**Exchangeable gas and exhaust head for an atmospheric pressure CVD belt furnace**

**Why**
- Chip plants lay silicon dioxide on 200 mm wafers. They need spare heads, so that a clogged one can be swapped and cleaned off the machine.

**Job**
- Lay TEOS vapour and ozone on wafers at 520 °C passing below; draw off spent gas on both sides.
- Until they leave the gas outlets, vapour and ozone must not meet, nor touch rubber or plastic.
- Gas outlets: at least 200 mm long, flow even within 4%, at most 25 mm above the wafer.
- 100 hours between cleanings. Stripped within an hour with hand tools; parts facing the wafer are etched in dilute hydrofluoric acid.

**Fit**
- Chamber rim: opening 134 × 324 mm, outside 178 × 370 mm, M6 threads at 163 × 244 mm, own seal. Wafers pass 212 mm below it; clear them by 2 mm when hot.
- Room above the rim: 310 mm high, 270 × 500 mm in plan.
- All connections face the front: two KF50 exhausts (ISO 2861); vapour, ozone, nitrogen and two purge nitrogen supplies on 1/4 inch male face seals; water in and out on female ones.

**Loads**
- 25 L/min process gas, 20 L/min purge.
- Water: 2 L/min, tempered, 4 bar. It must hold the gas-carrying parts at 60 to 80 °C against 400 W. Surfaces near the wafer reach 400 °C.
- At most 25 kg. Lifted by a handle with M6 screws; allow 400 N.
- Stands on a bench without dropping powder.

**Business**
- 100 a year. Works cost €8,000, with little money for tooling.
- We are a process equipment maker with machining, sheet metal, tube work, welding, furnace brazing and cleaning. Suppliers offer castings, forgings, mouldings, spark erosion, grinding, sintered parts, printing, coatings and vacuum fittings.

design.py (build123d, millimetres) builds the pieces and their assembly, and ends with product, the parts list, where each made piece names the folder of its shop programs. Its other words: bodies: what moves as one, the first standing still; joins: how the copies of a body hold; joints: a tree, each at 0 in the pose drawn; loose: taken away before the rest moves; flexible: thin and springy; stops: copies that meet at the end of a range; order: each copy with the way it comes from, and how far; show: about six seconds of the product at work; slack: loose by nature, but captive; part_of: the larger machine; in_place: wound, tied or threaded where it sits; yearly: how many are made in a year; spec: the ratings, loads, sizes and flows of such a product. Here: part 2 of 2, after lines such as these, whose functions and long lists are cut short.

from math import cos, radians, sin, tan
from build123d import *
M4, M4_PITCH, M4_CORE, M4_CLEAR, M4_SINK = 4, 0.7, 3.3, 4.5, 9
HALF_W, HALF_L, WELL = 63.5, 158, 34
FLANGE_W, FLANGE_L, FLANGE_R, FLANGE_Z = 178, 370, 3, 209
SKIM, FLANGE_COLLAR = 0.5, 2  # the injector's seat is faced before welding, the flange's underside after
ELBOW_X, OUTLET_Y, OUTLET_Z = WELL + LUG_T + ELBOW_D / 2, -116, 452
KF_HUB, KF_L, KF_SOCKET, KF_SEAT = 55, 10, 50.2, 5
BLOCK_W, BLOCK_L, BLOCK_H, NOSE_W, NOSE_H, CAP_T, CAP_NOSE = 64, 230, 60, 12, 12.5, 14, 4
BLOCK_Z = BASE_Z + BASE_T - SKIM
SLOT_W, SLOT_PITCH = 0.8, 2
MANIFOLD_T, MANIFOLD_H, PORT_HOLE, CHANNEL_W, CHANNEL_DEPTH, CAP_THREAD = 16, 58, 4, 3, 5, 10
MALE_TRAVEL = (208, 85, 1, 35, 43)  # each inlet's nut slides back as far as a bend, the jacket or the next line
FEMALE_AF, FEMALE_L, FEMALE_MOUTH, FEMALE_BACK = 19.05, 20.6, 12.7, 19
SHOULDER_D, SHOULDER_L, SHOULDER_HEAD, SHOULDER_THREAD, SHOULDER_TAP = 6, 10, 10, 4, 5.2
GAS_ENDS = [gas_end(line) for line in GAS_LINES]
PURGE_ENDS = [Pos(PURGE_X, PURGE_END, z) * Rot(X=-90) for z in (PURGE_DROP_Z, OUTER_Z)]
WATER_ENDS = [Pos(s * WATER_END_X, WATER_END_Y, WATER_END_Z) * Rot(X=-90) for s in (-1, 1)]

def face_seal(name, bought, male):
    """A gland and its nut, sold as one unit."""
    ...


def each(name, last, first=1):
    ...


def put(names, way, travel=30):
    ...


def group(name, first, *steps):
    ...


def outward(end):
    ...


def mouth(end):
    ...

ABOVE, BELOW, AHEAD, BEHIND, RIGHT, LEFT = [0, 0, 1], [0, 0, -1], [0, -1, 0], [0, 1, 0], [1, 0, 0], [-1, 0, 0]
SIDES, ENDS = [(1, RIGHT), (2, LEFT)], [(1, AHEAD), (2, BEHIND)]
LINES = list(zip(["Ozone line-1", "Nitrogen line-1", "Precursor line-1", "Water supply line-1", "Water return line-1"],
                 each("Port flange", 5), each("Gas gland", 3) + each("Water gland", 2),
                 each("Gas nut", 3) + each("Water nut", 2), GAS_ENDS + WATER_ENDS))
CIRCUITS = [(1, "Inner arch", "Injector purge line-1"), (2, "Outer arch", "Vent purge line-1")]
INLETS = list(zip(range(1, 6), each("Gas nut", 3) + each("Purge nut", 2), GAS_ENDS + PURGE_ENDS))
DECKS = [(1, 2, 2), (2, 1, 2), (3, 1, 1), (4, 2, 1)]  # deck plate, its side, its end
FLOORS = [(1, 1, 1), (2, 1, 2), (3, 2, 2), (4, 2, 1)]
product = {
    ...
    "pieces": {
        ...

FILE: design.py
        **face_seal("Water", "face seal gland and nut 1/4, tube 6, 19 long", False),
        "Clamp flange": {"bought": "socket weld flange KF50, tube 50", "material": "stainless steel 304", "finish": "stainless", "grams": 105},
        "Block seal": {"bought": "O-ring 182 x 3, FKM 70", "material": "rubber FKM", "finish": "black rubber", "grams": 8},
        "Dust cap": {"bought": "push-on thread protector cap 9/16", "material": "LDPE", "finish": "#d8283c plastic", "grams": 1},
        # No silver on the C-rings: ozone turns it into a flaking oxide
        "Metal seal": {"bought": "metal C-ring 9.5 x 7.1 x 1.2, soft nickel plated", "material": "stainless steel 316", "finish": "nickel", "grams": 0.2},
        "Hose": {"bought": "FKM tubing 4.5 x 9.5, 52 long", "material": "rubber FKM", "finish": "black rubber", "grams": 5},
        "Precursor jacket": {"bought": "slit silicone sponge sleeve 6 x 19", "material": "silicone", "finish": "#b5452a rubber", "grams": 40},
        "Return sleeve": {"bought": "slit FKM sleeve 6 x 9.5", "material": "rubber FKM", "finish": "black rubber", "grams": 15},
        "Header tie": {"bought": "twist tie 4 x 60", "material": "PP", "finish": "grey plastic", "grams": 0.2, "flexible": True},
        "Jacket tie": {"bought": "twist tie 4 x 100", "material": "PP", "finish": "grey plastic", "grams": 0.3, "flexible": True},
        "Dowel": {"bought": "ISO2338 3x8", "material": "stainless steel 304", "finish": "stainless"},
        "Block screw": {"bought": "ISO10642 M4x14", "material": "stainless steel 316", "finish": "stainless"},
        "Port screw": {"bought": "ISO4762 M4x12", "material": "stainless steel 316", "finish": "stainless"},
        "Manifold screw": {"bought": "ISO4762 M4x25", "material": "stainless steel 316", "finish": "stainless"},
        "Shield screw": {"bought": "precision shoulder screw 6 x 10, thread M4 x 4, silver plated", "material": "stainless steel 316", "finish": "silver",
                         "grams": 5, "threads": [{"male": True, "d": M4, "pitch": M4_PITCH, "from": [0, 0, 0], "to": [0, 0, -SHOULDER_THREAD]}]},
    },
    "bodies": {
        "head": ["Base plate-1"],
        **{f"nut {k}": [nut] for k, nut, _ in INLETS},
        **{f"cap {k}": [f"Dust cap-{k}"] for k, _, _ in INLETS},
        **{f"water nut {k}": [f"Water nut-{k}"] for k in (1, 2)},
    },
    "joins": [
        # TIG welds of the vent, made in a fixture, dressed flush at the corners and under the base plate
        # The base plate is welded from below, its finished seat screwed to a flat chill bar
        # A lug meets its elbow in a bead across its top, clear of the thread
        *[[f"{wall}-{k}", "Base plate-1", "weld"] for wall in ("Vent wall", "End wall") for k in (1, 2)],
        *[[f"{wall}-{k}", end, "weld"] for wall in ("Vent wall", "Side wall") for k in (1, 2) for end in each("End wall", 2)],
        *[[f"Floor plate-{k}", other, "weld"] for k, side, end in FLOORS for other in (f"Vent wall-{side}", f"End wall-{end}")],
        *[[f"{wall}-{k}", "Mounting flange-1", "weld"] for wall in ("Side wall", "End wall") for k in (1, 2)],
        *[[f"Deck plate-{k}", other, "weld"] for k, side, end in DECKS
          for other in (f"Vent wall-{side}", f"Side wall-{side}", f"Hood-{side}", f"End wall-{end}")],
        *[[f"{a}-{k}", f"{b}-{k}", "weld"] for k in (1, 2) for a, b in (
            ("Hood", "Vent wall"), ("Hood side", "Hood"), ("Hood side", "Side wall"), ("Elbow", "Hood"),
            ("Clamp flange", "Elbow"), ("Lifting lug", "Hood"), ("Lifting lug", "Vent wall"), ("Lifting lug", "Elbow"))],
        *[[plug, "Front cap-1", "weld"] for plug in each("Water plug", 2)],  # dressed flush
        # Nickel braze, in vacuum; dowels locate the caps
        *[[dowel, "Injector block-1", "press"] for dowel in each("Dowel", 4)],
        *[[cap, "Injector block-1", "braze"] for cap in ("Front cap-1", "Rear cap-1")],
        ["Manifold cover-1", "Manifold-1", "braze"],
        *[[f"Riser-{k}", f"Shield end-{2 - k % 2}", "braze"] for k in range(1, 9)],
        # Conduits are pushed home, aimed and tacked before the braze; their far ends slide in the other end plate
        *[[conduit, "Shield end-1", "braze"] for conduit in each("Conduit", 4)],
        # Metering tubes are brazed shut, then pressed into the brazed and lapped manifold in a jig that turns their holes up
        *[[f"Plug-{k}", f"Metering tube-{k}", "braze"] for k in range(1, 6)],
        *[[meter, "Manifold-1", "press"] for meter in each("Metering tube", 5)],
        # Injector backs are TIG welded to both end plates, vent backs to one only
        *[[back, end, "weld"] for back in each("Injector shield back", 2) for end in each("Shield end", 2)],
        *[[f"Vent shield back-{k}", f"Shield end-{k}", "weld"] for k in (1, 2)],
        # Injector screens spring in behind their lips, vent screens lie in their hems; all can be pinched out to be changed
        *[[f"Injector screen-{k}", f"Injector shield back-{k}", "snap"] for k in (1, 2)],
        *[[f"Vent screen-{k}", f"Vent shield back-{k}", "rests"] for k in (1, 2)],
        # The shield hangs on the heads of its screws, and slides as it grows
        *[[f"Shield end-{(k + 1) // 2}", f"Shield screw-{k}", "rests"] for k in range(1, 5)],
        # Tube welds, with argon inside
        *[[line, other, "weld"] for line, flange, gland, _, _ in LINES for other in (flange, gland)],
        *[[f"Header-{k}", other, "weld"] for k, bow, line in CIRCUITS for other in (*each(bow, 2), line)],
        *[[line, f"Purge gland-{k}", "weld"] for k, _, line in CIRCUITS],
        *[[f"Hose-{k}", other, "press"] for k in range(1, 9) for other in (f"Riser-{k}", f"{CIRCUITS[k > 4][1]}-{2 - k % 2}")],
        *[[f"Bushing-{k}", f"Deck plate-{k}", "press"] for k in range(1, 5)],
        *[["Header tie-1", header, "tie"] for header in each("Header", 2)],
        *[["Jacket tie-1", other, "tie"] for other in ("Precursor jacket-1", "Water return line-1")],
        *[[wall, "Tray-1", "rests"] for wall in each("Side wall", 2) + each("End wall", 2)],
    ],
    "joints": [
        *[{"name": f"nut {k}", "type": "turn-slide", "on": "head", "moves": f"nut {k}", "at": list(end.position),
           "axis": outward(end), "range": [-MALE_TRAVEL[k - 1], 0], "slack": True} for k, _, end in INLETS],
        *[{"name": f"cap {k}", "type": "slide", "on": "head", "moves": f"cap {k}", "at": list(end.position),
           "axis": outward(end), "range": [0, 25], "loose": True} for k, _, end in INLETS],
        *[{"name": f"water nut {k}", "type": "turn-slide", "on": "head", "moves": f"water nut {k}", "at": list(end.position),
           "axis": AHEAD, "range": [-12, FEMALE_BACK], "slack": True} for k, end in enumerate(WATER_ENDS, 1)],
    ],
    "stops": [
        *[{"joint": f"nut {k}.slide", "at": 0, "between": [nut, nut.replace("nut", "gland")]} for k, nut, _ in INLETS],
        *[{"joint": f"water nut {k}.slide", "at": FEMALE_BACK, "between": [f"Water nut-{k}", f"Water gland-{k}"]} for k in (1, 2)],
    ],
    "order": [
        {"put": ["Base plate-1"]},
        *[put(f"Vent wall-{k}", way) for k, way in SIDES],
        *[put(each("Floor plate", 2 * k, 2 * k - 1), way) for k, way in SIDES],
        *[put(f"End wall-{k}", way) for k, way in ENDS],
        *[put(f"Side wall-{k}", way) for k, way in SIDES],
        put("Mounting flange-1", ABOVE, 110),
        put(each("Deck plate", 4), ABOVE, 100),
        *[put(f"{piece}-{k}", way, 80) for piece in ("Hood", "Hood side") for k, way in SIDES],
        put(each("Elbow", 2), ABOVE),
        put(each("Clamp flange", 2), AHEAD),
        put(each("Lifting lug", 2), BEHIND, 60),
        {"group": "injector", "steps": [
            group("plugged cap", "Front cap-1", *[put(f"Water plug-{k}", way) for k, way in SIDES]),
            group("brazed block", "Injector block-1", put(each("Dowel", 2), AHEAD), put(each("Dowel", 4, 3), BEHIND),
                  put("@plugged cap", AHEAD), put("Rear cap-1", BEHIND)),
            {"put": ["@brazed block"]},
            # The block stands on its rear cap until the manifold is tight: the rings lie in their seats and the tubes hang plumb
            put(each("Metal seal", 13, 6), AHEAD),
            {"group": "metering set", "steps": [
                group("brazed manifold", "Manifold-1", put("Manifold cover-1", AHEAD)),
                {"put": ["@brazed manifold"]},
                *[step for k in range(1, 6) for step in (
                    group(f"tube {k}", f"Metering tube-{k}", put(f"Plug-{k}", BEHIND)), put(f"@tube {k}", BEHIND))],
            ]},
            put("@metering set", AHEAD, 260),
            put(each("Manifold screw", 6), AHEAD),
            put(each("Metal seal", 5), ABOVE),
            *[step for line, flange, gland, nut, end in reversed(LINES) for step in (
                group(line[:-2], line, put(flange, BELOW), put([gland, nut], outward(end))), put(f"@{line[:-2]}", ABOVE, 220))],
            put(each("Port screw", 10), ABOVE),
        ]},
        put("Block seal-1", ABOVE, 470),
        {"put": ["@injector"], "path": [[0, 0, 205], [0, -330, 0]]},
        put(each("Block screw", 8), BELOW, 45),
        {"group": "shield", "steps": [
            group("front end", "Shield end-1", put(each("Conduit", 4), BEHIND), put(each("Riser", 8)[::2], ABOVE)),
            group("rear end", "Shield end-2", put(each("Riser", 8)[1::2], ABOVE)),
            {"put": ["@front end"]},
            put(each("Vent shield back", 2), BEHIND, 270),
            put(each("Vent screen", 2), BEHIND, 270),
            put("@rear end", BEHIND),
            put(each("Injector shield back", 2), ABOVE, 40),
            put(each("Injector screen", 2), BELOW, 50),
        ]},
        put("@shield", BELOW, 280),
        put(each("Shield screw", 4), BELOW, 35),
        {"put": ["Precursor jacket-1"], "in_place": "opened"},
        {"put": ["Return sleeve-1"], "in_place": "opened"},
        put(each("Bushing", 4), ABOVE, 70),
        put(each("Hose", 8), ABOVE),
        *[step for k, bow, line in CIRCUITS for step in (
            group(f"purge {k}", f"Header-{k}", put(f"{bow}-1", AHEAD), put(f"{bow}-2", BEHIND), put(line, RIGHT),
                  put([f"Purge gland-{k}", f"Purge nut-{k}"], AHEAD)),
            {"put": [f"@purge {k}"], "path": [[0, 0, 45], [0, -70, 0], [0, 0, 200]]})],
        {"put": ["Header tie-1", "Jacket tie-1"], "in_place": "tied"},
        *[put(f"Dust cap-{k}", outward(end)) for k, _, end in INLETS],
        put("Tray-1", BELOW),
    ],
    "show": [
        {"move": {f"cap {k}": 25 for k, _, _ in INLETS}, "seconds": 1.5},
        {"move": {f"water nut {k}.slide": FEMALE_BACK for k in (1, 2)}, "seconds": 1.5},
        {"move": {f"water nut {k}.turn": 360 for k in (1, 2)}, "seconds": 1.5},
        {"move": {f"nut {k}.turn": 360 for k, _, _ in INLETS}, "seconds": 1.5},
    ],
    "spec": {
        "wafer": 200, "grams": 19900, "bar": 4, "range_c": [20, 400], "meets": ["TEOS", "O3", "N2", "HF"],  # HF: dilute, when stripped for cleaning
        "wetted": ["Injector block-1", "Front cap-1", "Rear cap-1", "Manifold-1", "Manifold cover-1", *each("Metering tube", 5),
                   *each("Plug", 5), *each("Metal seal", 3), *each("Metal seal", 13, 6), *each("Port flange", 3),
                   "Ozone line-1", "Nitrogen line-1", "Precursor line-1", *each("Gas gland", 3)],
        "mates": [
            ["Mounting flange-1", "chamber rim", [0, 0, FLANGE_Z + SKIM], BELOW],
            *[[f"Clamp flange-{k}", "KF50 flange", [way[0] * ELBOW_X, OUTLET_Y, OUTLET_Z], AHEAD] for k, way in SIDES],
            *[[nut, "face seal 1/4 male", list(end.position), outward(end)] for _, nut, end in INLETS],
            *[[f"Water nut-{k}", "face seal 1/4 female", list(end.position), AHEAD] for k, end in enumerate(WATER_ENDS, 1)],
        ],
        "loads": [{"in": "Water supply line-1", "bar": 4}, *[{"on": lug, "newtons": 200, "way": ABOVE} for lug in each("Lifting lug", 2)]],
        "flows": [
            {"of": "water", "bar": 4, "in": mouth(WATER_ENDS[0]), "out": mouth(WATER_ENDS[1]), "bore": PORT_HOLE},
            *[{"of": gas, "bar": 0.1, "in": mouth(end), "out": [k * SLOT_PITCH, 0, BLOCK_Z - NOSE_H + 1]}
              for gas, end, k in zip(("ozone", "nitrogen", "TEOS vapour"), GAS_ENDS, (2, 1, 0))],
            *[{"of": "nitrogen", "bar": 0.1, "in": mouth(end), "out": [WELL, 0, 10]} for end in PURGE_ENDS],
            *[{"of": "air", "bar": 0, "in": [s * WELL, 0, 10], "out": [s * ELBOW_X, OUTLET_Y + KF_L, OUTLET_Z], "bore": 10} for s in (1, -1)],
        ],
    },
}
